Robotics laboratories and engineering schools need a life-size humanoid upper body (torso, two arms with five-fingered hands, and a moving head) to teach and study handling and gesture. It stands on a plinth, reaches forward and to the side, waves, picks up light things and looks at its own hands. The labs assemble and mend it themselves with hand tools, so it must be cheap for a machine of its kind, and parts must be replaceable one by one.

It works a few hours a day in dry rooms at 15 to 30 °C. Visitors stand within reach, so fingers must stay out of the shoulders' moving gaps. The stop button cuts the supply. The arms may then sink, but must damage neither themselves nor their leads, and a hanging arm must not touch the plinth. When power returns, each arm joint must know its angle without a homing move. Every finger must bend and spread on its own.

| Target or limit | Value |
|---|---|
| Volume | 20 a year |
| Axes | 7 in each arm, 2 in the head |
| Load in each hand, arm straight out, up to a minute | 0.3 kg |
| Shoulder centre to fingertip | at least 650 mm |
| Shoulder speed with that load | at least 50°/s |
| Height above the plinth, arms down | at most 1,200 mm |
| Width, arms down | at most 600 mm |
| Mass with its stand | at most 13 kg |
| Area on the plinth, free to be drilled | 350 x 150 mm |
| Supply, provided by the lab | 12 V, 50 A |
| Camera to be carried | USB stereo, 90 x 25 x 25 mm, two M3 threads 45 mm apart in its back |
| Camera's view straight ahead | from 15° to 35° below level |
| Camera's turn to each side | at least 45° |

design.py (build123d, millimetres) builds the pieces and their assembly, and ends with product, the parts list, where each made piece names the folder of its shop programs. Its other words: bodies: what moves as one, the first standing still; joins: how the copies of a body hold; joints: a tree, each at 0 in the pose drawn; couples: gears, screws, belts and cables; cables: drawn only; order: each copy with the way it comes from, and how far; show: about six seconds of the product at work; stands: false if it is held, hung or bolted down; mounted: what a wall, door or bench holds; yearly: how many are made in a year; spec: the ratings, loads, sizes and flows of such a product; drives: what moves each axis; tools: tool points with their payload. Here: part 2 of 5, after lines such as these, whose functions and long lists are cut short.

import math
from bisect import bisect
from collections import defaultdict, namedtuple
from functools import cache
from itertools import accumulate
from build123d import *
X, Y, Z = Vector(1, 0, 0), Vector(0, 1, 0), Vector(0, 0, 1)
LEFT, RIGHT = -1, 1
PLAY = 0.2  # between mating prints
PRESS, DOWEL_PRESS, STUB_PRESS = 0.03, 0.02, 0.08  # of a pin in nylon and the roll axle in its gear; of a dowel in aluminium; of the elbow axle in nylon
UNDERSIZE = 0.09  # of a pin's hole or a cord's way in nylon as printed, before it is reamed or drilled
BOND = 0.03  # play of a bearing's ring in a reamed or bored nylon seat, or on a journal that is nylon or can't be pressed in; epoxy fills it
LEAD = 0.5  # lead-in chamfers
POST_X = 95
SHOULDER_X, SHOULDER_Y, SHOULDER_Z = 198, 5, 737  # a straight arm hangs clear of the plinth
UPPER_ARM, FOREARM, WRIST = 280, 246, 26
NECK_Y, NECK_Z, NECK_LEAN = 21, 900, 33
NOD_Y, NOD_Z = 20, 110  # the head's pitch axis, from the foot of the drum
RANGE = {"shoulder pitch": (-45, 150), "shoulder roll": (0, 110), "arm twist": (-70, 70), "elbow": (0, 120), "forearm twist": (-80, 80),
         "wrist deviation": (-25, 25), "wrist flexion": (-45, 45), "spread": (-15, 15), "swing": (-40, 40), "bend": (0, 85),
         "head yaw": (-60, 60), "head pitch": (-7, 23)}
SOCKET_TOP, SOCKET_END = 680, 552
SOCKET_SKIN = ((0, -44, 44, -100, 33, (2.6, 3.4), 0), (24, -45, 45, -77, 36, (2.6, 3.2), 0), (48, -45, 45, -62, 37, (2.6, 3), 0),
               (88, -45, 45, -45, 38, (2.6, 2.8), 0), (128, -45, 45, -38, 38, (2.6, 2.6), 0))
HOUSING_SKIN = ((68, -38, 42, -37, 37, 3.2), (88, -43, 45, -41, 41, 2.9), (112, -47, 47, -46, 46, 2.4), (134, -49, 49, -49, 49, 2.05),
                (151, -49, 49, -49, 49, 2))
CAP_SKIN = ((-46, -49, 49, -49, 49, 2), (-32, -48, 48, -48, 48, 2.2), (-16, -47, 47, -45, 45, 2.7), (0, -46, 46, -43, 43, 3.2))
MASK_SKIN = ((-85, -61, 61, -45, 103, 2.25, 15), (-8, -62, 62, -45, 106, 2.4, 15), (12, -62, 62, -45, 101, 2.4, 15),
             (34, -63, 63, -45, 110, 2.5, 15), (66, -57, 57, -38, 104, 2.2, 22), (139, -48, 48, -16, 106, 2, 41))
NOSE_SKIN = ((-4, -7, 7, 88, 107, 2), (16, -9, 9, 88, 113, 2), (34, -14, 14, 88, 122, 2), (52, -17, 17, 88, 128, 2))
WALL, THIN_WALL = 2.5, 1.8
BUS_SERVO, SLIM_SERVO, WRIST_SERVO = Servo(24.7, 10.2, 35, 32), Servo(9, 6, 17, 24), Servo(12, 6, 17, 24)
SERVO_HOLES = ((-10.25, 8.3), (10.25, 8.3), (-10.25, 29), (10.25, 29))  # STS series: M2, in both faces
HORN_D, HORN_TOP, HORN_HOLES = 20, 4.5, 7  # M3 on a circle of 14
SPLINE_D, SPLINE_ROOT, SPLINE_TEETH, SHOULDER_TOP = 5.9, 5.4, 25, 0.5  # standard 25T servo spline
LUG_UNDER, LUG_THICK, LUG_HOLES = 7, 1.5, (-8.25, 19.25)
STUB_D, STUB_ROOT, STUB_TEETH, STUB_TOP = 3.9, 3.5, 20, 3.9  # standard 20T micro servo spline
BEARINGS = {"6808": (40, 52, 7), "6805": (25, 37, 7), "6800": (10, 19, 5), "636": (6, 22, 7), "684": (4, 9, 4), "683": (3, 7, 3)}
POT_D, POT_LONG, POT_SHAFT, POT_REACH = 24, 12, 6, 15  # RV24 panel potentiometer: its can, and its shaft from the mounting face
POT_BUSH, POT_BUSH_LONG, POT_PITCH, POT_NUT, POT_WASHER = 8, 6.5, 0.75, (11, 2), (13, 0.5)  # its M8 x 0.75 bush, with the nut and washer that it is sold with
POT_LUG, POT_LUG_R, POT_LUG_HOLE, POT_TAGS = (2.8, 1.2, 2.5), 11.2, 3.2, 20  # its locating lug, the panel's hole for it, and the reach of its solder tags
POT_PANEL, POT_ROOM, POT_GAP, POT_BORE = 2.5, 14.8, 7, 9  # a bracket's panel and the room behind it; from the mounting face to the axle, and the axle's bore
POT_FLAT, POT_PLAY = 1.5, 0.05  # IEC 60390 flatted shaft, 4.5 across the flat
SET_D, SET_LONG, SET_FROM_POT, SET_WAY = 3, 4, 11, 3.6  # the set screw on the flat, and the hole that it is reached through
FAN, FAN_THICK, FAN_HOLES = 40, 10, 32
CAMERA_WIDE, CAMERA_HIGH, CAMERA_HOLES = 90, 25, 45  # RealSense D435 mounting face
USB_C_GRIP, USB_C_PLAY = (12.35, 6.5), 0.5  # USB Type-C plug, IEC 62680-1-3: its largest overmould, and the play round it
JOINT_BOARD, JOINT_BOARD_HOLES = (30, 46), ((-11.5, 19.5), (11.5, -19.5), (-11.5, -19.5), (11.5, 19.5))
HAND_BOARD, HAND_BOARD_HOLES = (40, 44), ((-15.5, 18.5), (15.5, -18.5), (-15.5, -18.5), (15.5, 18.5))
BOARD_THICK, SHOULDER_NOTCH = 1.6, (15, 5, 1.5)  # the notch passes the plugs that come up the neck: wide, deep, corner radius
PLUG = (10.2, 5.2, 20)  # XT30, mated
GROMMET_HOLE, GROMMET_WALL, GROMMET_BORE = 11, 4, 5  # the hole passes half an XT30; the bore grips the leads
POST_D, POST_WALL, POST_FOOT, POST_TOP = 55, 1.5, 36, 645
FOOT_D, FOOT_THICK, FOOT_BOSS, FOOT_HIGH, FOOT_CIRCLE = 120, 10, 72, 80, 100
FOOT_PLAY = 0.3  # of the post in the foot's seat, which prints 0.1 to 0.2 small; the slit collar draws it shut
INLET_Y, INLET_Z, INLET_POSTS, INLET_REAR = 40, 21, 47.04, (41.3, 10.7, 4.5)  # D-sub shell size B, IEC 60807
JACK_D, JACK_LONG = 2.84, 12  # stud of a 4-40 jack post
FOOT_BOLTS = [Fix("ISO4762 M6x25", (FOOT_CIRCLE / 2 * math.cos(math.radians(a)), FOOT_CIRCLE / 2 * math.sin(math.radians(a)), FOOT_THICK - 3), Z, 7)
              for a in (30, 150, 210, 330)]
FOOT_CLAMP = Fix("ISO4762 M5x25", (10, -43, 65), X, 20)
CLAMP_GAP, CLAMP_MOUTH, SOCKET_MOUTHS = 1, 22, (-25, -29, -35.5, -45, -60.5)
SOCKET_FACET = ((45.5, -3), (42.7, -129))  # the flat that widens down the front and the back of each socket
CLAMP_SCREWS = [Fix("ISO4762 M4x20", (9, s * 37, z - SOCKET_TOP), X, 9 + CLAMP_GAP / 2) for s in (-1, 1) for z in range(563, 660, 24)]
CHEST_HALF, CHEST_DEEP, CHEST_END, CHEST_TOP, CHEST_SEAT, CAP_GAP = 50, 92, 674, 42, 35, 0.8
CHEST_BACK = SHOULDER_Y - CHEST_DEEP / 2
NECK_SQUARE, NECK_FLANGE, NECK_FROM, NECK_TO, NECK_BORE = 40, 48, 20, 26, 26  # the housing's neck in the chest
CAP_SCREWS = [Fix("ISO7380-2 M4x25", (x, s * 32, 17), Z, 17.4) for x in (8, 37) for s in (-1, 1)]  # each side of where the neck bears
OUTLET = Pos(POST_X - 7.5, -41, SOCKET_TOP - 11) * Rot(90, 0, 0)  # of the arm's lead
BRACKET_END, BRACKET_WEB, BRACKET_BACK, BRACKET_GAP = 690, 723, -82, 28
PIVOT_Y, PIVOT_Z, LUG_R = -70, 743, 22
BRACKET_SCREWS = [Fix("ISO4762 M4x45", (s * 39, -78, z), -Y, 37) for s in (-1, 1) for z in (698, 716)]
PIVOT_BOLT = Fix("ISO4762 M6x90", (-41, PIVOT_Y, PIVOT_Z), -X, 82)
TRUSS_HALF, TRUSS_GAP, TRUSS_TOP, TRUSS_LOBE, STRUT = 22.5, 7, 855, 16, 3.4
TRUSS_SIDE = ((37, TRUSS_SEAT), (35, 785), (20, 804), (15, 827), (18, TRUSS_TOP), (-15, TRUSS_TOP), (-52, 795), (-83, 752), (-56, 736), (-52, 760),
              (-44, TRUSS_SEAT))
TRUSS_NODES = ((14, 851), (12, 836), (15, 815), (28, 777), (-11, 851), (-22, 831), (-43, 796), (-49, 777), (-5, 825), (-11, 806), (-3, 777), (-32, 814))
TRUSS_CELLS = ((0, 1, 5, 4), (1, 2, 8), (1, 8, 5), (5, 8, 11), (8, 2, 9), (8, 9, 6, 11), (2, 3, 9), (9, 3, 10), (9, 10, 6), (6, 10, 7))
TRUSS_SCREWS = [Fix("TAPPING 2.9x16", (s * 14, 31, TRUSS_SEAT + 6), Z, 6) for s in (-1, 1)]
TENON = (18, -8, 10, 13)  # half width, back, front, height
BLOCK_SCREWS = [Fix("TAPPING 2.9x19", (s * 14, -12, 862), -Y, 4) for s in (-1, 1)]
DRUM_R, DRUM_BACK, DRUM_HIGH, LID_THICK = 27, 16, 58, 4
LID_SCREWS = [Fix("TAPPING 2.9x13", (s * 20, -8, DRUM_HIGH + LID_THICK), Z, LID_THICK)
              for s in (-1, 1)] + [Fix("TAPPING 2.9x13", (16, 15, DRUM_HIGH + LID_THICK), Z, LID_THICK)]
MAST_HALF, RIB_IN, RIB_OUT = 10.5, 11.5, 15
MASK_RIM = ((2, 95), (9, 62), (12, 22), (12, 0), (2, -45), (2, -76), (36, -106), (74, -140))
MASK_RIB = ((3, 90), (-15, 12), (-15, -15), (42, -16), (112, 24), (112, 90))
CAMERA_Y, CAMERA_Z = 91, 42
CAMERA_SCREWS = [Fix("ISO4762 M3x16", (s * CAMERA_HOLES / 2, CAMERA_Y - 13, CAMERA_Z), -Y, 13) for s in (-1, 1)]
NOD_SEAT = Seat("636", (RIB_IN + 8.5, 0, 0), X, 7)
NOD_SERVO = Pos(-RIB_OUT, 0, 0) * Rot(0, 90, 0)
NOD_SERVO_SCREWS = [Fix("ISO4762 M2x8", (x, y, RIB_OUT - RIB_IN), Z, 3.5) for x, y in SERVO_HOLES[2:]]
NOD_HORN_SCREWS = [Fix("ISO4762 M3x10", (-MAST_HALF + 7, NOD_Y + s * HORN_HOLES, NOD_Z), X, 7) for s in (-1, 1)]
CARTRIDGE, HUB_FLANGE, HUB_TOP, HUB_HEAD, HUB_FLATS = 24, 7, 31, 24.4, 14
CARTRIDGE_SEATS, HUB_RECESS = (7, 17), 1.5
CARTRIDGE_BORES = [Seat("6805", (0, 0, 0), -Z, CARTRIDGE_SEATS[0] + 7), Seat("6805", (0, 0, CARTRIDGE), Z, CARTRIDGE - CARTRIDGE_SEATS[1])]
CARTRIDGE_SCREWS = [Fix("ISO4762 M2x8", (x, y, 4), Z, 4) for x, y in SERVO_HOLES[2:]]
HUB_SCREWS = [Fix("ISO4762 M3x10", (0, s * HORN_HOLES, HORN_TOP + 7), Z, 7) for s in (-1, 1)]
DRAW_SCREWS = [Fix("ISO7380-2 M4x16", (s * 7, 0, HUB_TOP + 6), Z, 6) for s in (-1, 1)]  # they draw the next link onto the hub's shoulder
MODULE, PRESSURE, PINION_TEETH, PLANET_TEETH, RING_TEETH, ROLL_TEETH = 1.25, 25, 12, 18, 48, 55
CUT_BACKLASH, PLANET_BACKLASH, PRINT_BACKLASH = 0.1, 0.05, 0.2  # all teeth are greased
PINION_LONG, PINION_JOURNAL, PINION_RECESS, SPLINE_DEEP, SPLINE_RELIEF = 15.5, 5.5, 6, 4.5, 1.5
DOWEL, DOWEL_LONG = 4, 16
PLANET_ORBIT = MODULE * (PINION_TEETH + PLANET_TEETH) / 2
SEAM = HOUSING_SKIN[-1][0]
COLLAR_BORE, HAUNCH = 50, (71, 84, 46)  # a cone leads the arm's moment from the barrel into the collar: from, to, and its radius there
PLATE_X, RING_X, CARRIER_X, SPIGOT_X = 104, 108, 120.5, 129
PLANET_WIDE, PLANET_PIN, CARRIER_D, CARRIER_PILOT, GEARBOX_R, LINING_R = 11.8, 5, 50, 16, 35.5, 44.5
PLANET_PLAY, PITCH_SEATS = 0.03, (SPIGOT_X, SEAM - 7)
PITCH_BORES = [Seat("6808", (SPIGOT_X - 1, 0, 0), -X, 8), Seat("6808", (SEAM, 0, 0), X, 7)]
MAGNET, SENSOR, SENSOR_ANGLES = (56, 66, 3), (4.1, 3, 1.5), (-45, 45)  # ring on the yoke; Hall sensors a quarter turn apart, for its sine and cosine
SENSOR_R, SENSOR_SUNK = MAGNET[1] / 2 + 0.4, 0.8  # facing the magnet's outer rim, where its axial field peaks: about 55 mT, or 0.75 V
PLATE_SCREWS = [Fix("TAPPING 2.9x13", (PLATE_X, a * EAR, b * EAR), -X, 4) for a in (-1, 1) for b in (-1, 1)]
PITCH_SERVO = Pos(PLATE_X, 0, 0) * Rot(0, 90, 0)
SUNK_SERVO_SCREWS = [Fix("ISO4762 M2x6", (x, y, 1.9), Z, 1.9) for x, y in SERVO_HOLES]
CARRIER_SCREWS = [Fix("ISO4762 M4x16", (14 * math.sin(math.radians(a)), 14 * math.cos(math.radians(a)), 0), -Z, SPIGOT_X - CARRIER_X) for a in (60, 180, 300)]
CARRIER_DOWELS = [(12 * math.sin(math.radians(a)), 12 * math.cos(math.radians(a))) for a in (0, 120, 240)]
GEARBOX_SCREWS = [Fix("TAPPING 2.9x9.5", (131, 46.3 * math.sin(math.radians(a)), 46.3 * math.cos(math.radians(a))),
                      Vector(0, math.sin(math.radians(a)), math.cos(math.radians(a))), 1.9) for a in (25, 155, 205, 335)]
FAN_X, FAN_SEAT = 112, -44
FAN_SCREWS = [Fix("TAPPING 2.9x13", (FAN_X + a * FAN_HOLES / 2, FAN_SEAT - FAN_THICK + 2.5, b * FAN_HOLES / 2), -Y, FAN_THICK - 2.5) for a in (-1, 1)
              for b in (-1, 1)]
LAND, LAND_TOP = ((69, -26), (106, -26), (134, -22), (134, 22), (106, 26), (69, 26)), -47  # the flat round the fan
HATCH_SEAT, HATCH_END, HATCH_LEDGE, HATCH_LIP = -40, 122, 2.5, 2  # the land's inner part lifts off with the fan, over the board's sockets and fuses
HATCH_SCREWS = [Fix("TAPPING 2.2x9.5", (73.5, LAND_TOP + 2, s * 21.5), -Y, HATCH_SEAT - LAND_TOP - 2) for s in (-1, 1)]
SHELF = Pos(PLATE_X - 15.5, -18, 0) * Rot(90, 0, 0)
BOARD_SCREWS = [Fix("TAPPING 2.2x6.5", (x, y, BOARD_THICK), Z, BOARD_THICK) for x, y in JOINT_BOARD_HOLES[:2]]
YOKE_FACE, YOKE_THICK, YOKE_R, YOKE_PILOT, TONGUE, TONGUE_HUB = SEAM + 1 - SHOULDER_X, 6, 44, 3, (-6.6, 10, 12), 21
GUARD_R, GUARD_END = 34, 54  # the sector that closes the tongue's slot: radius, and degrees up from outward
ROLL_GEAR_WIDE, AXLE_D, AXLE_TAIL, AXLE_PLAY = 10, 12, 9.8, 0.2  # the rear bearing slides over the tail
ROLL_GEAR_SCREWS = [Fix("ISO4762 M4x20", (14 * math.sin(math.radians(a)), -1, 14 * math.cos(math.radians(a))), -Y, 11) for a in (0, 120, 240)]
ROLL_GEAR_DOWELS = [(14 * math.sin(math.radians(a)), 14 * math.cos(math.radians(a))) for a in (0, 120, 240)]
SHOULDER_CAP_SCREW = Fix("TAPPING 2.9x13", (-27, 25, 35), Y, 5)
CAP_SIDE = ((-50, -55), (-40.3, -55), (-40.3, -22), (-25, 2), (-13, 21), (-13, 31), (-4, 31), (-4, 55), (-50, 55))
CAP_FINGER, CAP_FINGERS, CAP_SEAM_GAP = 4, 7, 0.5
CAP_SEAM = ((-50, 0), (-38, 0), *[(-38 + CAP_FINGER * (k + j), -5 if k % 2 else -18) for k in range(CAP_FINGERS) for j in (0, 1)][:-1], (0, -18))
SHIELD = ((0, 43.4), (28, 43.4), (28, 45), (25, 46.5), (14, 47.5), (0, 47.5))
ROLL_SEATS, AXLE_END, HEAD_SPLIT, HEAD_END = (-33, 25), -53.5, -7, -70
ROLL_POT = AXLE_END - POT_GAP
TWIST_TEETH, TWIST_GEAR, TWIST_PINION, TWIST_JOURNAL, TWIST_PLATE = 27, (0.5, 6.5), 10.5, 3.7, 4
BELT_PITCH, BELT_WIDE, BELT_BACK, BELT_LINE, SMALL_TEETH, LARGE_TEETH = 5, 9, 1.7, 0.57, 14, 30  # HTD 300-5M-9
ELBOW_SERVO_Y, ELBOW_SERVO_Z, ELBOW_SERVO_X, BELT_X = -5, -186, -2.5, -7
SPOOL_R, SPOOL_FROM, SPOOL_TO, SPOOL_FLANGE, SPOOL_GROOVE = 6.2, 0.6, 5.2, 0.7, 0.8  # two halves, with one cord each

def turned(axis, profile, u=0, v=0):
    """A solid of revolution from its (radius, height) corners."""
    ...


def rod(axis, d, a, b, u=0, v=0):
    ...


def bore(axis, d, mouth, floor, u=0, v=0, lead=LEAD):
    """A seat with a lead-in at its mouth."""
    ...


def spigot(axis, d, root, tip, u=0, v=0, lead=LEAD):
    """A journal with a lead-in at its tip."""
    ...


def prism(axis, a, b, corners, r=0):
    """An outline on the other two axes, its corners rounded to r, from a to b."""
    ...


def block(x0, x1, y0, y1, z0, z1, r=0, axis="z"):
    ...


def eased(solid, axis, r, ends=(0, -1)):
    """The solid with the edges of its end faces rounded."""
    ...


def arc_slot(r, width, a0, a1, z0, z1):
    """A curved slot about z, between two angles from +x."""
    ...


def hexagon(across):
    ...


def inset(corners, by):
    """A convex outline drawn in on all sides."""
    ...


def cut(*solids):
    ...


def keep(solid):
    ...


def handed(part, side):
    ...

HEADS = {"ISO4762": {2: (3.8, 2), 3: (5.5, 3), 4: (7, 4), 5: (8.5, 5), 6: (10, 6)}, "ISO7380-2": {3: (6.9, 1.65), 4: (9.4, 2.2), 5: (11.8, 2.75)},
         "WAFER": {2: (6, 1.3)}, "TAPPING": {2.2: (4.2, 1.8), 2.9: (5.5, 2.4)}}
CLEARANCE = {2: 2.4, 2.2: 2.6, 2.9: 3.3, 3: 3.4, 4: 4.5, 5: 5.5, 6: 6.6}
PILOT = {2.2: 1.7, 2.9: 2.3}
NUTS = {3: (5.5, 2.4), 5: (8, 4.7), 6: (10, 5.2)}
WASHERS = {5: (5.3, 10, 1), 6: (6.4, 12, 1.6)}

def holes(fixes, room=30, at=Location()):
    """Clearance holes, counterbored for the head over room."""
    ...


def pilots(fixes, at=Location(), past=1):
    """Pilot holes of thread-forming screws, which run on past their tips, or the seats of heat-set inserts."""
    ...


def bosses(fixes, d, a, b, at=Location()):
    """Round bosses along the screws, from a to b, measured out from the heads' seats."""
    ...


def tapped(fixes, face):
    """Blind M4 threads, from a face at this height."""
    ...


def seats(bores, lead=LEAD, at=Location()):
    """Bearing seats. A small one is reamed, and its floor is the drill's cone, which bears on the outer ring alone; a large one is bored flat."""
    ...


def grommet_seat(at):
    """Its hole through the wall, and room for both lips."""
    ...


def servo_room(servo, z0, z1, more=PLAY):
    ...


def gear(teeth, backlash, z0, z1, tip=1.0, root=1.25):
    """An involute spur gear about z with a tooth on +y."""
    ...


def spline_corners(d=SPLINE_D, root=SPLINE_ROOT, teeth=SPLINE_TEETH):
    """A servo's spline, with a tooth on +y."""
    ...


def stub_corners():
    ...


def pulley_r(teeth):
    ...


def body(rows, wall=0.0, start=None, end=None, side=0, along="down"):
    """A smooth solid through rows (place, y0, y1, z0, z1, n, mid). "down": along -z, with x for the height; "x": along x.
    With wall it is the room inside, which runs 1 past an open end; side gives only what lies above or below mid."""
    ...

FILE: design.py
@cache
def make_nut(d, locking=False):
    across, high = NUTS[d]
    with BuildPart() as nut:
        add(prism("z", 0, high, hexagon(across)))
        if locking:
            add(turned("z", [(0, high), (0.47 * across, high), (0.4 * across, high + 0.3 * d), (0, high + 0.3 * d)]))
        cut(rod("z", d, 0, 2 * d))
    return nut.part


@cache
def make_washer(d):
    inside, outside, thick = WASHERS[d]
    with BuildPart() as washer:
        add(rod("z", outside, 0, thick))
        cut(rod("z", inside, 0, thick))
    return washer.part


@cache
def make_insert(d, length):
    with BuildPart() as insert:
        add(rod("z", d + 1, -length, 0))
        cut(rod("z", d, -length, 0))
    return insert.part


@cache
def make_pin(d, length):
    with BuildPart() as pin:
        add(turned("z", [(0, 0), (0.4 * d, 0), (d / 2, 0.1 * d), (d / 2, length - 0.1 * d), (0.4 * d, length), (0, length)]))
    return pin.part


def race(size, share):
    """The diameter that lies this share of the way from a bearing's bore to its outside."""
    inside, outside, _ = BEARINGS[size]
    return inside + share * (outside - inside)


@cache
def make_ring(size, inner):
    inside, outside, wide = BEARINGS[size]
    with BuildPart() as ring:
        add(rod("z", race(size, 0.32) if inner else outside, 0, wide))
        cut(rod("z", inside if inner else race(size, 0.36), 0, wide))
    return ring.part


@cache
def make_bus_servo():
    with BuildPart() as case:
        add(servo_room(BUS_SERVO, -BUS_SERVO.height, 0, 0))
        cut(rod("z", 8.1, -6, 0), *[rod("z", 2, z, z + 6, x, y) for x, y in SERVO_HOLES for z in (-6, -BUS_SERVO.height)])
        cut(*[block(x - 4, x + 4, 13, 19, -BUS_SERVO.height, 6 - BUS_SERVO.height) for x in (-4.6, 4.6)])  # two keyed bus sockets
    return case.part


@cache
def make_servo_spline():
    with BuildPart() as shaft:
        add(rod("z", 8, -6, SHOULDER_TOP))
        add(prism("z", SHOULDER_TOP, HORN_TOP, spline_corners()))
        cut(rod("z", 3, -2, HORN_TOP))
    return shaft.part


@cache
def make_servo_horn():
    with BuildPart() as horn:
        add(rod("z", 8, -6, 1))
        add(spigot("z", HORN_D, 1, HORN_TOP, lead=0.3))
        with PolarLocations(HORN_HOLES, 4):
            Cylinder(1.5, 4 * HORN_TOP, mode=Mode.SUBTRACT)
    return horn.part


@cache
def make_small_servo(servo):
    with BuildPart() as case:
        add(block(-servo.width / 2, servo.width / 2, -servo.nose, servo.tail, -servo.height, 0, 1))
        add(block(-servo.width / 2, servo.width / 2, LUG_HOLES[0] - 1.75, LUG_HOLES[1] + 1.75, -LUG_UNDER, LUG_THICK - LUG_UNDER))
        cut(rod("z", STUB_D + 1.1, -4, 0), *[rod("z", 2.3, -LUG_UNDER, LUG_THICK - LUG_UNDER, 0, y) for y in LUG_HOLES])
    return case.part


@cache
def make_servo_stub():
    with BuildPart() as shaft:
        add(rod("z", STUB_D + 1, -4, SPOOL_FROM))
        add(prism("z", SPOOL_FROM, STUB_TOP, stub_corners()))
        cut(rod("z", 2, -1.5, STUB_TOP))
    return shaft.part


@cache
def make_potentiometer():
    """About its mounting face, with the lug on +y and the tags on -y."""
    wide, thick, high = POT_LUG
    with BuildPart() as pot:
        add(spigot("z", POT_D, 0, POT_LONG))
        with Locations((0, 0, 7)), PolarLocations(POT_D / 2, 20):
            Box(1.2, 1.6, 6, mode=Mode.SUBTRACT)
        add([spigot("z", POT_BUSH, 0, -POT_BUSH_LONG, lead=0.3), block(-wide / 2, wide / 2, POT_LUG_R - thick / 2, POT_LUG_R + thick / 2, -high, 0)])
        add([block(-9, 9, 4 - POT_TAGS, 0, 1.5, 3, 1), *[block(x - 1.5, x + 1.5, -POT_TAGS, -13, 3, 3.6) for x in (-6.5, 0, 6.5)]])  # track plate and tags
        cut(rod("z", POT_SHAFT + 0.1, -POT_BUSH_LONG, 8))
    return pot.part


@cache
def make_potentiometer_shaft():
    with BuildPart() as shaft:
        add(spigot("z", POT_SHAFT - POT_PLAY, 8, -POT_REACH))
        cut(block(-POT_SHAFT, POT_SHAFT, POT_FLAT, POT_SHAFT, -POT_REACH, 7 - POT_REACH))
    return shaft.part


@cache
def make_pot_nut():
    across, high = POT_NUT
    with BuildPart() as nut:
        add(prism("z", -high, 0, hexagon(across)))
        cut(rod("z", POT_BUSH, -high, 0))
    return nut.part


@cache
def make_pot_washer():
    outside, thick = POT_WASHER
    with BuildPart() as washer:
        add(rod("z", outside, -thick, 0))
        cut(rod("z", POT_BUSH + PLAY, -thick, 0))
    return washer.part


@cache
def make_set_screw(length):
    r = SET_D / 2
    with BuildPart() as screw:
        add(turned("z", [(0, -length), (r - 0.5, -length), (r, 0.5 - length), (r, 0), (0, 0)]))
        cut(prism("z", -2, 0, hexagon(r)))
    return screw.part


@cache
def make_fan(size, thick, pitch, screw):
    with BuildPart() as fan:
        add(block(-size / 2, size / 2, -size / 2, size / 2, 0, thick, size / 14))
        cut(rod("z", size - 3, 0, thick))
        with Locations((0, 0, thick - 0.75)), PolarLocations(0, 2, 45, 180):
            Box(size - 1, size / 16, 1.5)
        add(rod("z", size / 2.2, 1, thick))
        with Locations((0, 0, thick * 0.42)), PolarLocations(size * 0.28, 7):
            Box(size * 0.3, size * 0.16, 0.9, rotation=(40, 0, 0))
        for x in (-pitch / 2, pitch / 2):
            for y in (-pitch / 2, pitch / 2):
                cut(rod("z", CLEARANCE[screw], 0, thick, x, y))
                cut(rod("z", HEADS["TAPPING"][screw][0] + 0.4, thick * 0.75, thick, x, y))
    return fan.part


@cache
def make_camera():
    with BuildPart() as camera:
        add(block(-CAMERA_WIDE / 2, CAMERA_WIDE / 2, 0, CAMERA_HIGH, -CAMERA_HIGH / 2, CAMERA_HIGH / 2, 7, "y"))
        cut(*[rod("y", 3, 0, 5, x) for x in (-CAMERA_HOLES / 2, CAMERA_HOLES / 2)], block(-4.5, 4.5, 0, 6, -1.7, 1.7))
        cut(*[rod("y", 9, CAMERA_HIGH - 1, CAMERA_HIGH, x) for x in (-32, -12, 12, 32)])
    return camera.part


@cache
def make_inlet():
    wide, high, deep = INLET_REAR
    with BuildPart() as inlet:
        add(block(-26.5, 26.5, 0, 1, -6.25, 6.25, 1, "y"))
        add(prism("y", 1, 7, [(-20.4, 4.6), (20.4, 4.6), (18.8, -4.6), (-18.8, -4.6)], 2.5))
        add([block(-wide / 2, wide / 2, -deep, 0, -high / 2, high / 2, 2.5, "y"), block(-17, 17, -9, -deep, -3, 3, 2, "y")])  # rear shell and solder cups
        cut(prism("y", 2, 7, [(-19.9, 4.2), (19.9, 4.2), (18.4, -4.2), (-18.4, -4.2)], 2.2), *[rod("y", 3.05, 0, 1, s * INLET_POSTS / 2) for s in (-1, 1)])
    return inlet.part


@cache
def make_jack_post():
    with BuildPart() as post:
        add([prism("z", 0, 5, hexagon(4.75)), spigot("z", JACK_D, 0, -JACK_LONG)])
        cut(rod("z", JACK_D, 1, 5))
    return post.part


@cache
def make_grommet():
    r, inner, back = GROMMET_HOLE / 2, GROMMET_BORE / 2, -GROMMET_WALL
    with BuildPart() as grommet:
        add(turned("z", [(inner, 3), (inner + 1.5, 3), (r + 1.5, 1), (r + 1.5, 0), (r, 0), (r, back), (r + 0.8, back), (r - 1, back - 2.5), (inner, back - 2.5)]))
    return grommet.part


@cache
def make_usb_plug():
    with BuildPart() as plug:
        add([block(-8, 8, -20, 0, -4, 4, 2, "y"), block(-6, 6, -32, -20, -2.25, 2.25)])
        cut(block(-5.7, 5.7, -32, -23, -0.1, 1.9))
    return plug.part


@cache
def make_magnet():
    with BuildPart() as magnet:
        add(rod("z", MAGNET[1], 0, MAGNET[2]))
        cut(rod("z", MAGNET[0], 0, MAGNET[2]))
    return magnet.part


@cache
def make_sensor():
    with BuildPart() as sensor:
        Box(*SENSOR, align=(Align.CENTER, Align.CENTER, Align.MIN))
        chamfer(sensor.edges().filter_by(Axis.Y).group_by(Axis.Z)[-1], 0.7)
    return sensor.part


@cache
def make_feed_plug():
    wide, thick, long = PLUG
    with BuildPart() as plug:
        add(block(-wide / 2, wide / 2, -thick / 2, thick / 2, -long / 2, long / 2, 1.5))
        cut(*[rod("z", 3, -long, long, s * 2.5) for s in (-1, 1)])
    return plug.part


@cache
def make_belt():
    """About the elbow's axis, which is z; the small pulley lies toward +y."""
    span = math.hypot(ELBOW_SERVO_Y, UPPER_ARM + ELBOW_SERVO_Z)
    lean = math.asin((pulley_r(LARGE_TEETH) - pulley_r(SMALL_TEETH)) / span)

    def loop(more):
        large, small = pulley_r(LARGE_TEETH) + more, pulley_r(SMALL_TEETH) + more
        a, b = (large * math.cos(lean), large * math.sin(lean)), (small * math.cos(lean), span + small * math.sin(lean))
        return Face(Wire([Edge.make_line(a, b), Edge.make_three_point_arc(b, (0, span + small), (-b[0], b[1])),
                          Edge.make_line((-b[0], b[1]), (-a[0], a[1])), Edge.make_three_point_arc((-a[0], a[1]), (0, -large), a)]))

    with BuildPart() as belt:
        extrude(loop(BELT_BACK), BELT_WIDE, dir=Z)
        extrude(loop(0), BELT_WIDE, dir=Z, mode=Mode.SUBTRACT)
    return belt.part


# ---------------------------------------------------------------- circuit boards
def bare_board(size, places):
    with BuildSketch() as outline:
        RectangleRounded(*size, 2)
        with Locations(*places):
            Circle(1.3, mode=Mode.SUBTRACT)
    return outline.sketch


@cache
def make_joint_board():
    with BuildPart() as board:
        extrude(bare_board(JOINT_BOARD, JOINT_BOARD_HOLES), BOARD_THICK)
    return board.part


def plug_notch(z0, z1):
    """In the shoulder board's frame."""
    (wide, deep, r), edge = SHOULDER_NOTCH, -JOINT_BOARD[0] / 2
    return block(edge - deep, edge + deep, -wide / 2, wide / 2, z0, z1, r)


@cache
def make_shoulder_board():
    with BuildPart() as board:
        extrude(bare_board(JOINT_BOARD, JOINT_BOARD_HOLES), BOARD_THICK)
        cut(plug_notch(0, BOARD_THICK))
    return board.part


@cache
def make_hand_board():
    with BuildPart() as board:
        extrude(bare_board(HAND_BOARD, HAND_BOARD_HOLES), BOARD_THICK)
    return board.part


# ---------------------------------------------------------------- stand and torso
@cache
def make_foot():
    r, boss, wide, high = FOOT_D / 2, FOOT_BOSS / 2, INLET_REAR[0] / 2 + 0.5, INLET_REAR[1] / 2 + 0.5
    with BuildPart() as foot:
        add(turned("z", [(0, 0), (r - LEAD, 0), (r, LEAD), (r, FOOT_THICK - 2), (r - 2, FOOT_THICK), (boss + 4, FOOT_THICK), (boss, FOOT_THICK + 4),
                         (boss, FOOT_HIGH), (0, FOOT_HIGH)]))
        add(block(-29, 29, 10, INLET_Y, FOOT_THICK - 1, 32, 2))  # pad of the inlet
        add(prism("x", -9, 9, [(-30, 38), (-51, 58), (-51, 74), (-30, FOOT_HIGH - 2)]))  # ears of the slit collar
        # seat of the post and its slit
        cut(bore("z", POST_D + FOOT_PLAY, FOOT_HIGH, POST_FOOT, lead=1), rod("z", POST_D - 7, 4, POST_FOOT), block(-1, 1, -60, -20, POST_FOOT + 2, FOOT_HIGH))
        # the inlet's panel cut-out, the way behind it, and the pilots of its jack posts
        cut(block(-wide, wide, INLET_Y - INLET_REAR[2] - 0.5, INLET_Y, INLET_Z - high, INLET_Z + high), block(-18, 18, 10, INLET_Y, INLET_Z - high, INLET_Z + high))
        cut(*[rod("y", PILOT[2.9], INLET_Y - JACK_LONG, INLET_Y, s * INLET_POSTS / 2, INLET_Z) for s in (-1, 1)])
        cut(*holes(FOOT_BOLTS, 8), *holes([FOOT_CLAMP], 0))
    return foot.part


@cache
def make_post():
    with BuildPart() as post:
        with BuildSketch():
            Circle(POST_D / 2)
            Circle(POST_D / 2 - POST_WALL, mode=Mode.SUBTRACT)
        extrude(amount=POST_TOP - POST_FOOT)
    return post.part


def socket_half(side):
    facets = [prism("x", -50, 50, [*[(s * y, z) for y, z in SOCKET_FACET], *[(s * 50, z) for _, z in SOCKET_FACET[::-1]]]) for s in (-1, 1)]
    return Pos(side * CLAMP_GAP / 2, 0, 0) * body(SOCKET_SKIN, start=(12, "flat"), end=(5, "flat"), side=side) - facets


def socket_bore():
    return [bore("z", POST_D, SOCKET_END - SOCKET_TOP, POST_TOP - SOCKET_TOP, lead=1), rod("z", 34, POST_TOP - SOCKET_TOP - 1, -7)]


def mouth(fix, d, x):
    """Rounds a hole's mouth off where its wall would run out to an edge."""
    _, y, z = fix.at
    return rod("y", d, y, math.copysign(50, y), x, z)


@cache
def make_post_clamp():
    with BuildPart() as clamp:
        add(socket_half(1))
        cut(*socket_bore(), *holes(CLAMP_SCREWS), *[mouth(fix, 7.2, CLAMP_MOUTH) for fix in CLAMP_SCREWS])
    return clamp.part


def neck_channel():
    """The seat of a shoulder housing's neck, about the pitch axis. The cap clamps its top and bottom, and its sides are clear."""
    square, flange = NECK_SQUARE / 2, NECK_FLANGE / 2 + PLAY
    return [block(NECK_TO, CHEST_HALF + 1, -square - PLAY, square + PLAY, -square, square, 8, "x"),
            block(-1, NECK_TO + PLAY, -flange, flange, -flange, flange, 10, "x")]


@cache
def make_torso(side):
    if side == LEFT:
        return handed(make_torso(RIGHT), side)
    socket, axis = Pos(POST_X, 0, SOCKET_TOP), Pos(0, SHOULDER_Y, SHOULDER_Z)
    with BuildPart() as torso:
        add(socket * socket_half(-1))
        add(eased(block(-10, CHEST_HALF, CHEST_BACK, CHEST_BACK + CHEST_DEEP, CHEST_END - 4, SHOULDER_Z + 30, 16, "x"), "x", 7, [-1]))  # chest
        keep(block(PLAY / 2, 200, -100, 100, 0, SHOULDER_Z - CAP_GAP / 2))
        cut(*[socket * mouth(fix, 5, x) for fix, x in zip(CLAMP_SCREWS, 2 * SOCKET_MOUTHS)])
        cut(*[socket * s for s in socket_bore() + pilots(CLAMP_SCREWS) + bosses(CLAMP_SCREWS, CLEARANCE[4], -90, 0)])
        cut(*[axis * s for s in neck_channel() + pilots(CAP_SCREWS)], *pilots(BRACKET_SCREWS))
        # way of the leads
        cut(prism("y", -15, 17, [(-1, 722), (20, 722), (20, 704), (50, 673), (POST_X, 673), (POST_X, 658), (62, 658), (55, 650), (44, 650), (-1, 688)]))
        cut(grommet_seat(OUTLET), OUTLET * rod("z", GROMMET_HOLE, -30, 0))  # outlet of the arm's lead
        # the rooms of the grommet's lips open into the split
        cut(*[OUTLET * block(0, GROMMET_HOLE, -4.5, 4.5, a, b) for a, b in ((0, 8), (-GROMMET_WALL - 4, -GROMMET_WALL))])
    return torso.part


@cache
def make_torso_cap():
    with BuildPart() as cap:
        add(eased(block(PLAY / 2, CHEST_HALF, -CHEST_DEEP / 2, CHEST_DEEP / 2, -CHEST_TOP, CHEST_TOP, 30, "x"), "x", 7, [-1]))
        # parting face, and the step that the truss stands on
        cut(block(-1, 60, -60, 60, -60, CAP_GAP / 2), block(-1, TRUSS_HALF + 0.5, -60, 60, CHEST_SEAT, 60))
        cut(*neck_channel(), *holes(CAP_SCREWS), block(-1, 3.5, -5, 5, 0, 60))  # the notch passes the head's lead
        cut(*[rod("x", 7, CHEST_HALF - 4, CHEST_HALF, s * 30, 20) for s in (-1, 1)])  # recesses in the outer face
        x, y, z = TRUSS_SCREWS[1].at
        cut(*pilots([TRUSS_SCREWS[1]._replace(at=(x, s * (y - SHOULDER_Y), z - SHOULDER_Z)) for s in (-1, 1)]))
    return cap.part


@cache
def make_spine_bracket():
    with BuildPart() as bracket:
        with BuildSketch(Plane.YZ):
            Polygon((CHEST_BACK, BRACKET_END), (CHEST_BACK, PIVOT_Z + 8), (PIVOT_Y + 13, PIVOT_Z + 17), (BRACKET_BACK - 8, PIVOT_Z - 8),
                    (BRACKET_BACK, BRACKET_WEB - 2), (BRACKET_BACK, BRACKET_END), align=None)
            with Locations((PIVOT_Y, PIVOT_Z)):
                Circle(LUG_R)
        extrude(amount=CHEST_HALF, both=True)
        chamfer([e for k in (0, -1) for e in bracket.faces().sort_by(Axis.X)[k].edges()], 1)
        # room for the truss, and the recess between the cheeks
        cut(block(-BRACKET_GAP, BRACKET_GAP, -120, 0, BRACKET_WEB, 812), block(-BRACKET_GAP, BRACKET_GAP, -120, BRACKET_BACK + 6, BRACKET_END + 4, 812))
        add([rod("x", 20, s * TRUSS_HALF, s * BRACKET_GAP, PIVOT_Y, PIVOT_Z) for s in (-1, 1)])  # spacers
        floor = PIVOT_BOLT.grip / 2 - WASHERS[6][2]
        # the wider recess takes the nut's socket
        cut(*holes(BRACKET_SCREWS), *holes([PIVOT_BOLT], 0), rod("x", 12.6, -60, -floor, PIVOT_Y, PIVOT_Z), rod("x", 16, floor, 60, PIVOT_Y, PIVOT_Z))
    return bracket.part


# ---------------------------------------------------------------- neck and head
@cache
def make_neck_truss():
    with BuildPart() as truss:
        add(prism("x", -TRUSS_HALF, TRUSS_HALF, TRUSS_SIDE))
        add(rod("x", 2 * TRUSS_LOBE, -TRUSS_HALF, TRUSS_HALF, PIVOT_Y, PIVOT_Z))
        cut(*[prism("x", -TRUSS_HALF, TRUSS_HALF, inset([TRUSS_NODES[k] for k in cell], STRUT / 2)) for cell in TRUSS_CELLS])
        cut(block(-TRUSS_GAP / 2, TRUSS_GAP / 2, -100, 50, 712, TRUSS_TOP))  # gap between the two lattices
        add(rod("x", 13, -TRUSS_GAP / 2, TRUSS_GAP / 2, PIVOT_Y, PIVOT_Z))
        half, back, front, high = TENON
        tenon = block(-half, half, back, front, TRUSS_TOP, TRUSS_TOP + high, 2)
        add(tenon.chamfer(1, None, tenon.edges().group_by(Axis.Z)[-1]))
        cut(*holes([PIVOT_BOLT], 0), *holes(TRUSS_SCREWS), *pilots(BLOCK_SCREWS))
    return truss.part


def neck_place():
    return Pos(0, NECK_Y, NECK_Z) * Rot(-NECK_LEAN, 0, 0)


def hub_socket():
    """The seat of a twist hub's head, in the cartridge's frame."""
    flats = block(-20, 20, -HUB_FLATS / 2 - 0.1, HUB_FLATS / 2 + 0.1, 0, HUB_TOP + 1)
    return bore("z", HUB_HEAD + PLAY, CARTRIDGE, HUB_TOP + 0.3) & flats


def hub_collar():
    """What the next link bears on the hub's shoulder and the inner ring with."""
    return rod("z", race("6805", 0.3), CARTRIDGE, CARTRIDGE + 1.5)


def drum_cartridge():
    return Pos(0, 0, CARTRIDGE) * Rot(180, 0, 0)


@cache
def make_neck_block():
    neck, (half, back, front, high) = neck_place(), TENON
    top = [tuple((neck * Pos(0, y, z)).position)[1:] for y, z in ((-15, -1), (18, -1), (18, -16))]
    with BuildPart() as neck_block:
        add(prism("x", -TRUSS_HALF, TRUSS_HALF, [(-15, TRUSS_TOP), (-15, 870), *top, (24, 870), (24, TRUSS_TOP)], 1.5))
        add(neck * drum_cartridge() * hub_collar())
        cut(neck * drum_cartridge() * hub_socket(), block(-half - PLAY, half + PLAY, back, front + PLAY, TRUSS_TOP, TRUSS_TOP + high + PLAY, 2))
        cut(*holes(BLOCK_SCREWS), *holes(DRAW_SCREWS, 50, neck * drum_cartridge()))
    return neck_block.part


def cartridge_bores():
    """Two 6805 seats with a shoulder between them."""
    return [*seats(CARTRIDGE_BORES), rod("z", race("6805", 0.7), *CARTRIDGE_SEATS)]


def hub_shank():
    """A twist hub's shoulder and journal."""
    return [rod("z", race("6805", 0.3), HORN_TOP - HUB_RECESS, HUB_FLANGE), spigot("z", BEARINGS["6805"][0], HUB_FLANGE, CARTRIDGE, lead=0.3)]


@cache
def make_twist_hub():
    """On the servo's horn, in the forearms and the neck; its flatted head keys the next link."""
    with BuildPart() as hub:
        add([*hub_shank(), spigot("z", HUB_HEAD, CARTRIDGE, HUB_TOP, lead=1)])
        cut(*[block(-20, 20, s * HUB_FLATS / 2, s * 20, CARTRIDGE, HUB_TOP) for s in (-1, 1)])
        cut(bore("z", HORN_D + PLAY, HORN_TOP - HUB_RECESS, HORN_TOP), *holes(HUB_SCREWS), *tapped(DRAW_SCREWS, HUB_TOP))
    return hub.part

def drum_outline():
    with BuildSketch() as outline:
        with Locations((0, -DRUM_BACK / 2)):
            SlotCenterToCenter(DRUM_BACK, 2 * DRUM_R, rotation=90)
    return outline.sketch


@cache
def make_head_drum():
    with BuildPart() as drum:
        extrude(drum_outline(), DRUM_HIGH)
        cut(arc_slot(DRUM_R - 4, 2, 0, 360, 0, 1.5))  # ring groove in the underside
        cut(*[drum_cartridge() * s for s in cartridge_bores() + holes(CARTRIDGE_SCREWS) + [servo_room(BUS_SERVO, -DRUM_HIGH, 0)]],
            rod("z", 37.4, CARTRIDGE, DRUM_HIGH), *pilots(LID_SCREWS))
    return drum.part


@cache
def make_head_mast():
    """The drum's lid, with the mast that carries the head's pitch axis."""
    top = DRUM_HIGH + LID_THICK
    with BuildPart() as mast:
        extrude(Pos(0, 0, DRUM_HIGH) * drum_outline(), LID_THICK)
        add(spigot("z", 37, DRUM_HIGH, DRUM_HIGH - 1.5))  # pilot in the drum
        add(prism("x", -MAST_HALF, MAST_HALF, [(-8, top - 1), (24, top - 1), (NOD_Y + 12, NOD_Z), (NOD_Y - 12, NOD_Z), (2, top + 16)]))
        add(rod("x", 24, -MAST_HALF, MAST_HALF, NOD_Y, NOD_Z))
        cut(block(-10, 10, -20, -12, DRUM_HIGH - 2, top, 2), *holes(LID_SCREWS), *holes(NOD_HORN_SCREWS),
            bore("x", BEARINGS["636"][0] - UNDERSIZE, MAST_HALF, -MAST_HALF, NOD_Y, NOD_Z))  # the slot is over the yaw servo's sockets
    return mast.part


@cache
def make_mask():
    ends, facing = dict(start=(60, "dome"), end=(36, "dome")), Rot(0, 0, 90)
    with BuildPart() as ribs:
        add([prism("x", s * RIB_IN, s * RIB_OUT, MASK_RIB) for s in (-1, 1)])
        add(rod("x", 28, RIB_IN, RIB_IN + 8.5))
        cut(prism("x", -20, 20, inset(((26, 18), (76, 14), (66, 52), (26, 70)), 3)))
        add(block(-42, 42, CAMERA_Y - 13, 120, CAMERA_Z - 15.5, CAMERA_Z + 15.5))  # seat of the camera
        keep(facing * body(MASK_SKIN, WALL / 2, **ends))
    with BuildPart() as features:  # eyes and mouth
        with BuildSketch(Plane.XZ.offset(-70)):
            with Locations((-29, -12), (29, -12)):
                Ellipse(14, 7)
            with Locations((0, -78)):
                SlotOverall(40, 4)
        extrude(amount=-60)
        cut(facing * body(MASK_SKIN, WALL / 2, **ends))
    with BuildPart() as mask:
        add(facing * body(MASK_SKIN, **ends))
        add(facing * body(NOSE_SKIN, end=(10, "dome")))
        cut(facing * body(MASK_SKIN, WALL, **ends))
        cut(prism("x", -80, 80, [*MASK_RIM, (-80, -140), (-80, 95)]))  # open back
        add([ribs.part, block(-RIB_OUT - 1, RIB_OUT + 1, 1, 30, 76, 86, 2, "y")])  # with the flat crest over them
        cut(*features.solids(), *[rod("x", 2.5, s * 50, s * 70, 32, 20) for s in (-1, 1)])  # with a small hole at each temple
        cut(Pos(0, CAMERA_Y, CAMERA_Z) * block(-46, 46, 0, 40, -13, 13, 7, "y"))  # recess of the camera
        x, z = (size / 2 + USB_C_PLAY for size in USB_C_GRIP)
        cut(*holes(CAMERA_SCREWS, 8), block(-x, x, 70, CAMERA_Y + 1, CAMERA_Z - z, CAMERA_Z + z))  # with the way of the camera's plug
        cut(rod("x", HORN_D + 2, -RIB_OUT - 1, 0), *holes(NOD_SERVO_SCREWS, 30, NOD_SERVO), *seats([NOD_SEAT]),
            rod("x", 20, 0, RIB_OUT))  # the servo's horn on one rib, a bearing in the other
    return mask.part


# ---------------------------------------------------------------- shoulder: drawn about the pitch axis, x from the robot's middle
def land(y0, y1, within=0, x0=0, x1=SEAM):
    """The outline of the flat round the fan, drawn in on all sides, between two places along the axis."""
    return prism("y", y0, y1, inset(LAND, within) if within else LAND, max(4 - within, 1)) & block(x0, x1, y0, y1, -40, 40)


def fan_room():
    """The fan's seat, and its air inlet."""
    return [block(FAN_X - 20.3, FAN_X + 20.3, -60, FAN_SEAT, -20.3, 20.3, 3, "y"), rod("y", FAN - 3, -50, -30, FAN_X)]


@cache
def make_shoulder_housing():
    ends, square, flange, half = dict(start=(9, "flat"), along="x"), NECK_SQUARE / 2, NECK_FLANGE / 2, SHOULDER_NOTCH[0] / 2
    (start, end, rim), throat, shelf = HAUNCH, COLLAR_BORE / 2, JOINT_BOARD[1] / 2 + 1
    with BuildPart() as haunch:  # clear of the servo, the board and its leads
        add(turned("x", [(0, CHEST_HALF), (0, start), (throat, start), (rim, end), (60, end), (60, CHEST_HALF)]))
        cut(block(start, end, -60, 0, -shelf, shelf), PITCH_SERVO * servo_room(BUS_SERVO, start - PLATE_X, 0, 1))
    with BuildPart() as housing:
        add([body(HOUSING_SKIN, **ends), land(LAND_TOP, -20)])
        # it leaves a frame under the hatch
        cut(body(HOUSING_SKIN, WALL, **ends) - block(124, SEAM + 2, -60, 60, -60, 60) - land(-60, HATCH_SEAT + 3, -3) - haunch.part)
        add(turned("x", [(0, CHEST_HALF + PLAY), (27, CHEST_HALF + PLAY), (29, CHEST_HALF + 3), (29, 69.5), (0, 69.5)]))  # collar
        # square neck and its flange
        add([block(NECK_TO, CHEST_HALF + 1, -square, square, -square, square, 8, "x"), block(NECK_FROM, NECK_TO, -flange, flange, -flange, flange, 10, "x")])
        # way of the leads, and of their plugs on to the hatch
        cut(turned("x", [(0, NECK_FROM), (NECK_BORE / 2 + 2, NECK_FROM), (NECK_BORE / 2, NECK_FROM + 2), (NECK_BORE / 2, 51), (throat, 61), (throat, 73), (0, 73)]))
        cut(prism("z", -half, half, [(48, 0), (48, -10), (57, -23.5), (60, -25.5), (68.5, -25.5), (72, -29), (72, 0)]))
        cut(*[block(78, 88, -50, -16, z - 1.5, z + 1.5, 1.4, "y") for z in (-30, 30)])  # vents at the inner end
        cut(bore("x", 2 * LINING_R, SEAM, HATCH_END), rod("x", 2 * GEARBOX_R + 6, 100, 123))  # seat of the ring housing
        cut(land(-60, HATCH_SEAT, -PLAY, x1=HATCH_END), land(-60, -30, HATCH_LEDGE, x1=HATCH_END + 1))  # the hatch's seat and opening
        add([*bosses(FAN_SCREWS[2:], 6, -FAN_SCREWS[0].grip, -14.5), *bosses(HATCH_SCREWS, 7, -HATCH_SCREWS[0].grip, -12)])
        cut(*fan_room(), *pilots(FAN_SCREWS[2:], past=2), *pilots(HATCH_SCREWS), *holes(GEARBOX_SCREWS))
        cut(block(HATCH_END, FAN_X + 20.3, FAN_SEAT, HATCH_SEAT, -12, 12))  # where the fan's seat would run out to an edge on the bore
        cut(*[rod("y", 4, -50, -30, 136, s * 27) for s in (-1, 1)])  # a hole for a lead under the fan, on either arm
        cut(*[block(x, x + 4, 30, 60, -14, 14, 1.9, "y") for x in (88, 96, 104, 112)])  # air outlet
    return housing.part


@cache
def make_shoulder_hatch():
    """It carries the fan, and is held by two screws of its own and the fan's outer two."""
    lip, end, grip = HATCH_SEAT + HATCH_LIP, HATCH_END - PLAY, HATCH_SCREWS[0].grip
    with BuildPart() as hatch:
        add([land(LAND_TOP, HATCH_SEAT, x1=end), land(HATCH_SEAT, lip, HATCH_LEDGE + PLAY, x1=end)])
        cut(land(HATCH_SEAT, lip, HATCH_LEDGE + PLAY + THIN_WALL), land(LAND_TOP + WALL, HATCH_SEAT, HATCH_LEDGE + PLAY + THIN_WALL, x1=FAN_X - FAN / 2 - WALL))
        add([*bosses(FAN_SCREWS[:2], 6, -FAN_SCREWS[0].grip, -14.5), *bosses(HATCH_SCREWS, 7, 0, -grip)])
        cut(*bosses(HATCH_SCREWS, 7 + 2 * PLAY, -grip, -12), *fan_room(), *pilots(FAN_SCREWS[:2], past=2), *holes(HATCH_SCREWS))
        cut(block(FAN_X + 5, HATCH_END, -60, -30, -17.5, 17.5))  # where the inlet's rim would run out to an edge
    return hatch.part


def along_x(x):
    """Lays a gear's axis on the pitch axis."""
    return Pos(x, 0, 0) * Rot(0, 90, 0)


def sensor_places():
    return [Rot(a, 0, 0) * Pos(SEAM - SENSOR_SUNK - SENSOR[2], -SENSOR_R, 0) * Rot(0, 90, 0) for a in SENSOR_ANGLES]


@cache
def make_ring_housing():
    """Ring gear and both bearing seats of the pitch axis."""
    inner, fit, (wide, long, thick) = PITCH_SEATS[0], LINING_R - PLAY / 2, SENSOR
    with BuildPart() as ring:
        add([rod("x", 2 * GEARBOX_R, RING_X, SEAM), spigot("x", 2 * fit, SEAM, SEAM - 4)])
        # four ribs that centre it and take the screws
        add([Rot(a, 0, 0) * block(124.5, SEAM - 3, -5, 5, 30, 50) & spigot("x", 2 * fit, SEAM, 124.5) for a in (25, 155, 205, 335)])
        add(bosses(PLATE_SCREWS, 7.5, -4, -16))
        # inner teeth
        cut(along_x(RING_X) * gear(RING_TEETH, -PRINT_BACKLASH, 0, CARRIER_X - RING_X, 1.3, 0.85), rod("x", MODULE * (RING_TEETH + 2.8), CARRIER_X, inner - 1))
        # bearing seats with a shoulder between them
        cut(*seats(PITCH_BORES), rod("x", race("6808", 0.7), inner, SEAM))
        for at in sensor_places():  # the sensor's pocket, and an open slot for its lead
            cut(at * block(-wide / 2 - PLAY, wide / 2 + PLAY, -15, long / 2 + PLAY, 0, thick + SENSOR_SUNK),
                at * block(-wide / 2 - PLAY, wide / 2 + PLAY, -15, SENSOR_R - GEARBOX_R, -3, 0))
        cut(*pilots(PLATE_SCREWS), *pilots(GEARBOX_SCREWS))
    return ring.part


@cache
def make_servo_plate():
    """Carries the pitch servo and the shoulder board, and keeps the planets on their pins."""
    with BuildPart() as plate:
        add([rod("x", 2 * GEARBOX_R, PLATE_X, RING_X), *bosses(PLATE_SCREWS, 7.5, 0, -4)])
        add(PITCH_SERVO * (servo_room(BUS_SERVO, -4, 0, 2) & block(-20, 20, -20, 30, -4, 0)))
        add(SHELF * block(-15, 16, -22.5, 22.5, -5.5, -3))  # shelf of the board
        add(bosses([BOARD_SCREWS[0]._replace(at=(x, y, BOARD_THICK)) for x, y in JOINT_BOARD_HOLES], 5.5, -BOARD_THICK, -7, SHELF))
        cut(PITCH_SERVO * servo_room(BUS_SERVO, -5, 0), rod("x", 19, PLATE_X, RING_X), *holes(PLATE_SCREWS, 0), *holes(SUNK_SERVO_SCREWS, 5, PITCH_SERVO))
        cut(*pilots([BOARD_SCREWS[0]._replace(at=(x, y, BOARD_THICK)) for x, y in JOINT_BOARD_HOLES], SHELF), SHELF * plug_notch(-5.5, -3))
    return plate.part


def spline_socket():
    """The broached seat on a bus servo's spline, with the broach's relief."""
    return [prism("z", 0, SPLINE_DEEP, spline_corners()), rod("z", SPLINE_ROOT, 0, SPLINE_DEEP + SPLINE_RELIEF)]


@cache
def make_pinion():
    """The pitch stage's sun and the roll pinion."""
    top = PINION_LONG + PINION_JOURNAL
    with BuildPart() as pinion:
        add([gear(PINION_TEETH, CUT_BACKLASH, 0, PINION_LONG), spigot("z", BEARINGS["6800"][0] - BOND, PINION_LONG, top)])
        cut(*spline_socket(), rod("z", CLEARANCE[3], 0, top), rod("z", PINION_RECESS, PINION_LONG, top))
    return pinion.part


@cache
def make_twist_pinion():
    """It is shut in between the servo and the bearing on its free end."""
    with BuildPart() as pinion:
        add([gear(PINION_TEETH, CUT_BACKLASH, 0, TWIST_PINION - 0.5), rod("z", race("684", 0.3), TWIST_PINION - 0.5, TWIST_PINION),
             spigot("z", BEARINGS["684"][0], TWIST_PINION, TWIST_PINION + TWIST_JOURNAL, lead=0.3)])
        cut(*spline_socket())
    return pinion.part


@cache
def make_planet():
    with BuildPart() as planet:
        add(gear(PLANET_TEETH, PLANET_BACKLASH, 0, PLANET_WIDE))
        cut(bore("z", PLANET_PIN + PLANET_PLAY, PLANET_WIDE, 0))
    return planet.part


def planet_places():
    return [Rot(0, 0, a) * Pos(0, PLANET_ORBIT) for a in (0, 120, 240)]


@cache
def make_carrier():
    thick, r = SPIGOT_X - CARRIER_X, CARRIER_D / 2
    with BuildPart() as carrier:
        add(turned("z", [(0, 0), (r, 0), (r, thick - 1), (race("6808", 0.3) / 2, thick - 1), (race("6808", 0.3) / 2, thick), (0, thick)]))
        cut(bore("z", CARRIER_PILOT, thick, 0), *holes(CARRIER_SCREWS, 0), *[at * rod("z", PLANET_PIN - DOWEL_PRESS, 0, thick) for at in planet_places()])
        cut(*[rod("z", DOWEL - DOWEL_PRESS, 0, thick, x, y) for x, y in CARRIER_DOWELS])
    return carrier.part


# ---------------------------------------------------------------- shoulder: drawn about its centre
def yoke_dowels():
    """The mouths of the dowel holes, with z into the yoke: three for the carrier, then three for the roll gear."""
    return [*[along_x(SPIGOT_X - SHOULDER_X) * Pos(x, y) for x, y in CARRIER_DOWELS], *[Pos(x, TONGUE[1], -y) * Rot(90, 0, 0) for x, y in ROLL_GEAR_DOWELS]]


@cache
def make_yoke(side):
    if side == LEFT:
        return handed(make_yoke(RIGHT), side)
    (back, front, half), inward, cap = TONGUE, SPIGOT_X - SHOULDER_X, SHOULDER_CAP_SCREW
    x, y, z = cap.at
    with BuildPart() as yoke:
        add([rod("x", 2 * YOKE_R, YOKE_FACE, YOKE_FACE + YOKE_THICK), rod("x", race("6808", 0.3), YOKE_FACE - 1, YOKE_FACE)])
        add(spigot("x", BEARINGS["6808"][0] - BOND, YOKE_FACE - 1, inward))  # journal
        add(spigot("x", CARRIER_PILOT - 0.1, inward, inward - YOKE_PILOT))  # the carrier's pilot
        add([block(YOKE_FACE + 1, 0, back, front, -half, half), rod("y", 2 * TONGUE_HUB, back, front)])  # tongue with the hub of the roll axis
        add([prism("y", cap.grip - y, y - cap.grip, [(YOKE_FACE + 1, 14), (x - 3, z - 5), (x - 1, z + 3), (YOKE_FACE + 1, z + 3)]),
             rod("y", 6.4, cap.grip - y, y - cap.grip, x, z)])  # bar that the caps are screwed to
        # guard that fills the slot in the arm's head at every angle of roll
        add(rod("y", 2 * GUARD_R, back, front - 1) & prism("y", back, front, [(0, 0), (50 / math.tan(math.radians(GUARD_END)), 50), (-50, 50), (-50, 0)]))
        cut(rod("x", MAGNET[1] + PLAY, YOKE_FACE, YOKE_FACE + MAGNET[2]) - rod("x", MAGNET[0] - PLAY, YOKE_FACE, YOKE_FACE + MAGNET[2]))  # the magnet's groove
        cut(bore("y", AXLE_D + AXLE_PLAY, back, front), *holes(ROLL_GEAR_SCREWS), *pilots([cap, cap._replace(at=(x, -y, z), way=-Y)]))
        cut(*pilots(CARRIER_SCREWS, along_x(CARRIER_X - SHOULDER_X)))
        cut(*[at * bore("z", DOWEL, 0, DOWEL_LONG / 2 + 1, lead=0.3) for at in yoke_dowels()])  # the dowels carry both gears' torque
    return yoke.part


@cache
def make_roll_gear():
    with BuildPart() as wheel:
        add(gear(ROLL_TEETH, CUT_BACKLASH, 0, ROLL_GEAR_WIDE))
        cut(bore("z", AXLE_D, ROLL_GEAR_WIDE, 0), *[rod("z", 4, 0, ROLL_GEAR_WIDE, fix.at[0], -fix.at[2]) for fix in ROLL_GEAR_SCREWS])
        cut(*[rod("z", DOWEL - DOWEL_PRESS, 0, ROLL_GEAR_WIDE, x, y) for x, y in ROLL_GEAR_DOWELS])
    return wheel.part


@cache
def make_roll_axle():
    (rear, front), (d, _, wide), r = ROLL_SEATS, BEARINGS["6800"], (AXLE_D + PRESS) / 2
    with BuildPart() as axle:
        add(turned("z", [(0, AXLE_END), (AXLE_TAIL / 2 - LEAD, AXLE_END), (AXLE_TAIL / 2, AXLE_END + LEAD), (AXLE_TAIL / 2, rear - 1.5), (d / 2, rear - 0.5),
                         (d / 2, rear + wide), (r - 0.3, rear + wide), (r, rear + wide + 0.3),
                         (r, front - 0.3), (r - 0.3, front), (d / 2, front), (d / 2, front + wide), (d / 2 - LEAD, front + wide + LEAD),
                         (0, front + wide + LEAD)]))
        cut(rod("z", POT_SHAFT, AXLE_END, AXLE_END + POT_BORE), rod("y", SET_D, 0, d, 0, ROLL_POT + SET_FROM_POT))
    return axle.part


@cache
def shoulder_cap():
    """Both halves of the cap as one, hollowed for the swing of the arm's head."""
    r, half, (x, y, z), bar = 39.7, 43.2, SHOULDER_CAP_SCREW.at, SHOULDER_CAP_SCREW.at[1] - SHOULDER_CAP_SCREW.grip
    barrel = eased(rod("y", 2 * r, -half, half), "y", 25)
    neck = block(-r, r, -half, half, -70, 0, 25)
    with BuildPart() as cap:
        add(body(CAP_SKIN, along="x"))
        keep(prism("y", -60, 60, CAP_SIDE))
        cut(barrel)
        cut(neck)
        cut(Rot(0, -RANGE["shoulder roll"][1] - 1, 0) * neck)
        cut(rod("x", 2 * (YOKE_R + PLAY), -50, YOKE_FACE + YOKE_THICK + PLAY), block(-50, x + 3.6, -bar, bar, -20, z + 3.6),
            *holes([SHOULDER_CAP_SCREW, SHOULDER_CAP_SCREW._replace(at=(x, -y, z), way=-Y)]))  # seat on the yoke
        # where the wall would run out to an edge
        cut(block(-42, -36, -27, 27, -37, 12), rod("x", 2 * (YOKE_R + PLAY), -42, -36) & block(-42, -36, -50, 50, -22, -19.5))
    return cap.part


def cap_room(way):
    """What the front or the rear cap takes; their fingers interlock on top of the shoulder."""
    with BuildSketch() as room:
        Polygon(*CAP_SEAM, (0, way * 60), (-50, way * 60), align=None)
        offset(amount=-CAP_SEAM_GAP / 2, kind=Kind.INTERSECTION)
    return Solid.extrude(Pos(0, 0, -60) * room.face(), Z * 120)


@cache
def make_rear_cap(side):
    with BuildPart() as cap:
        add(shoulder_cap())
        keep(cap_room(-1))
    return handed(cap.part, side)


@cache
def make_front_cap(side):
    """With the shield over the front of the roll joint."""
    with BuildPart() as cap:
        add(shoulder_cap())
        keep(cap_room(1))
        add(turned("y", SHIELD))
        add(block(-39, -10, SHIELD[0][1], SHIELD[0][1] + 3, -11, 11))
    return handed(cap.part, side)
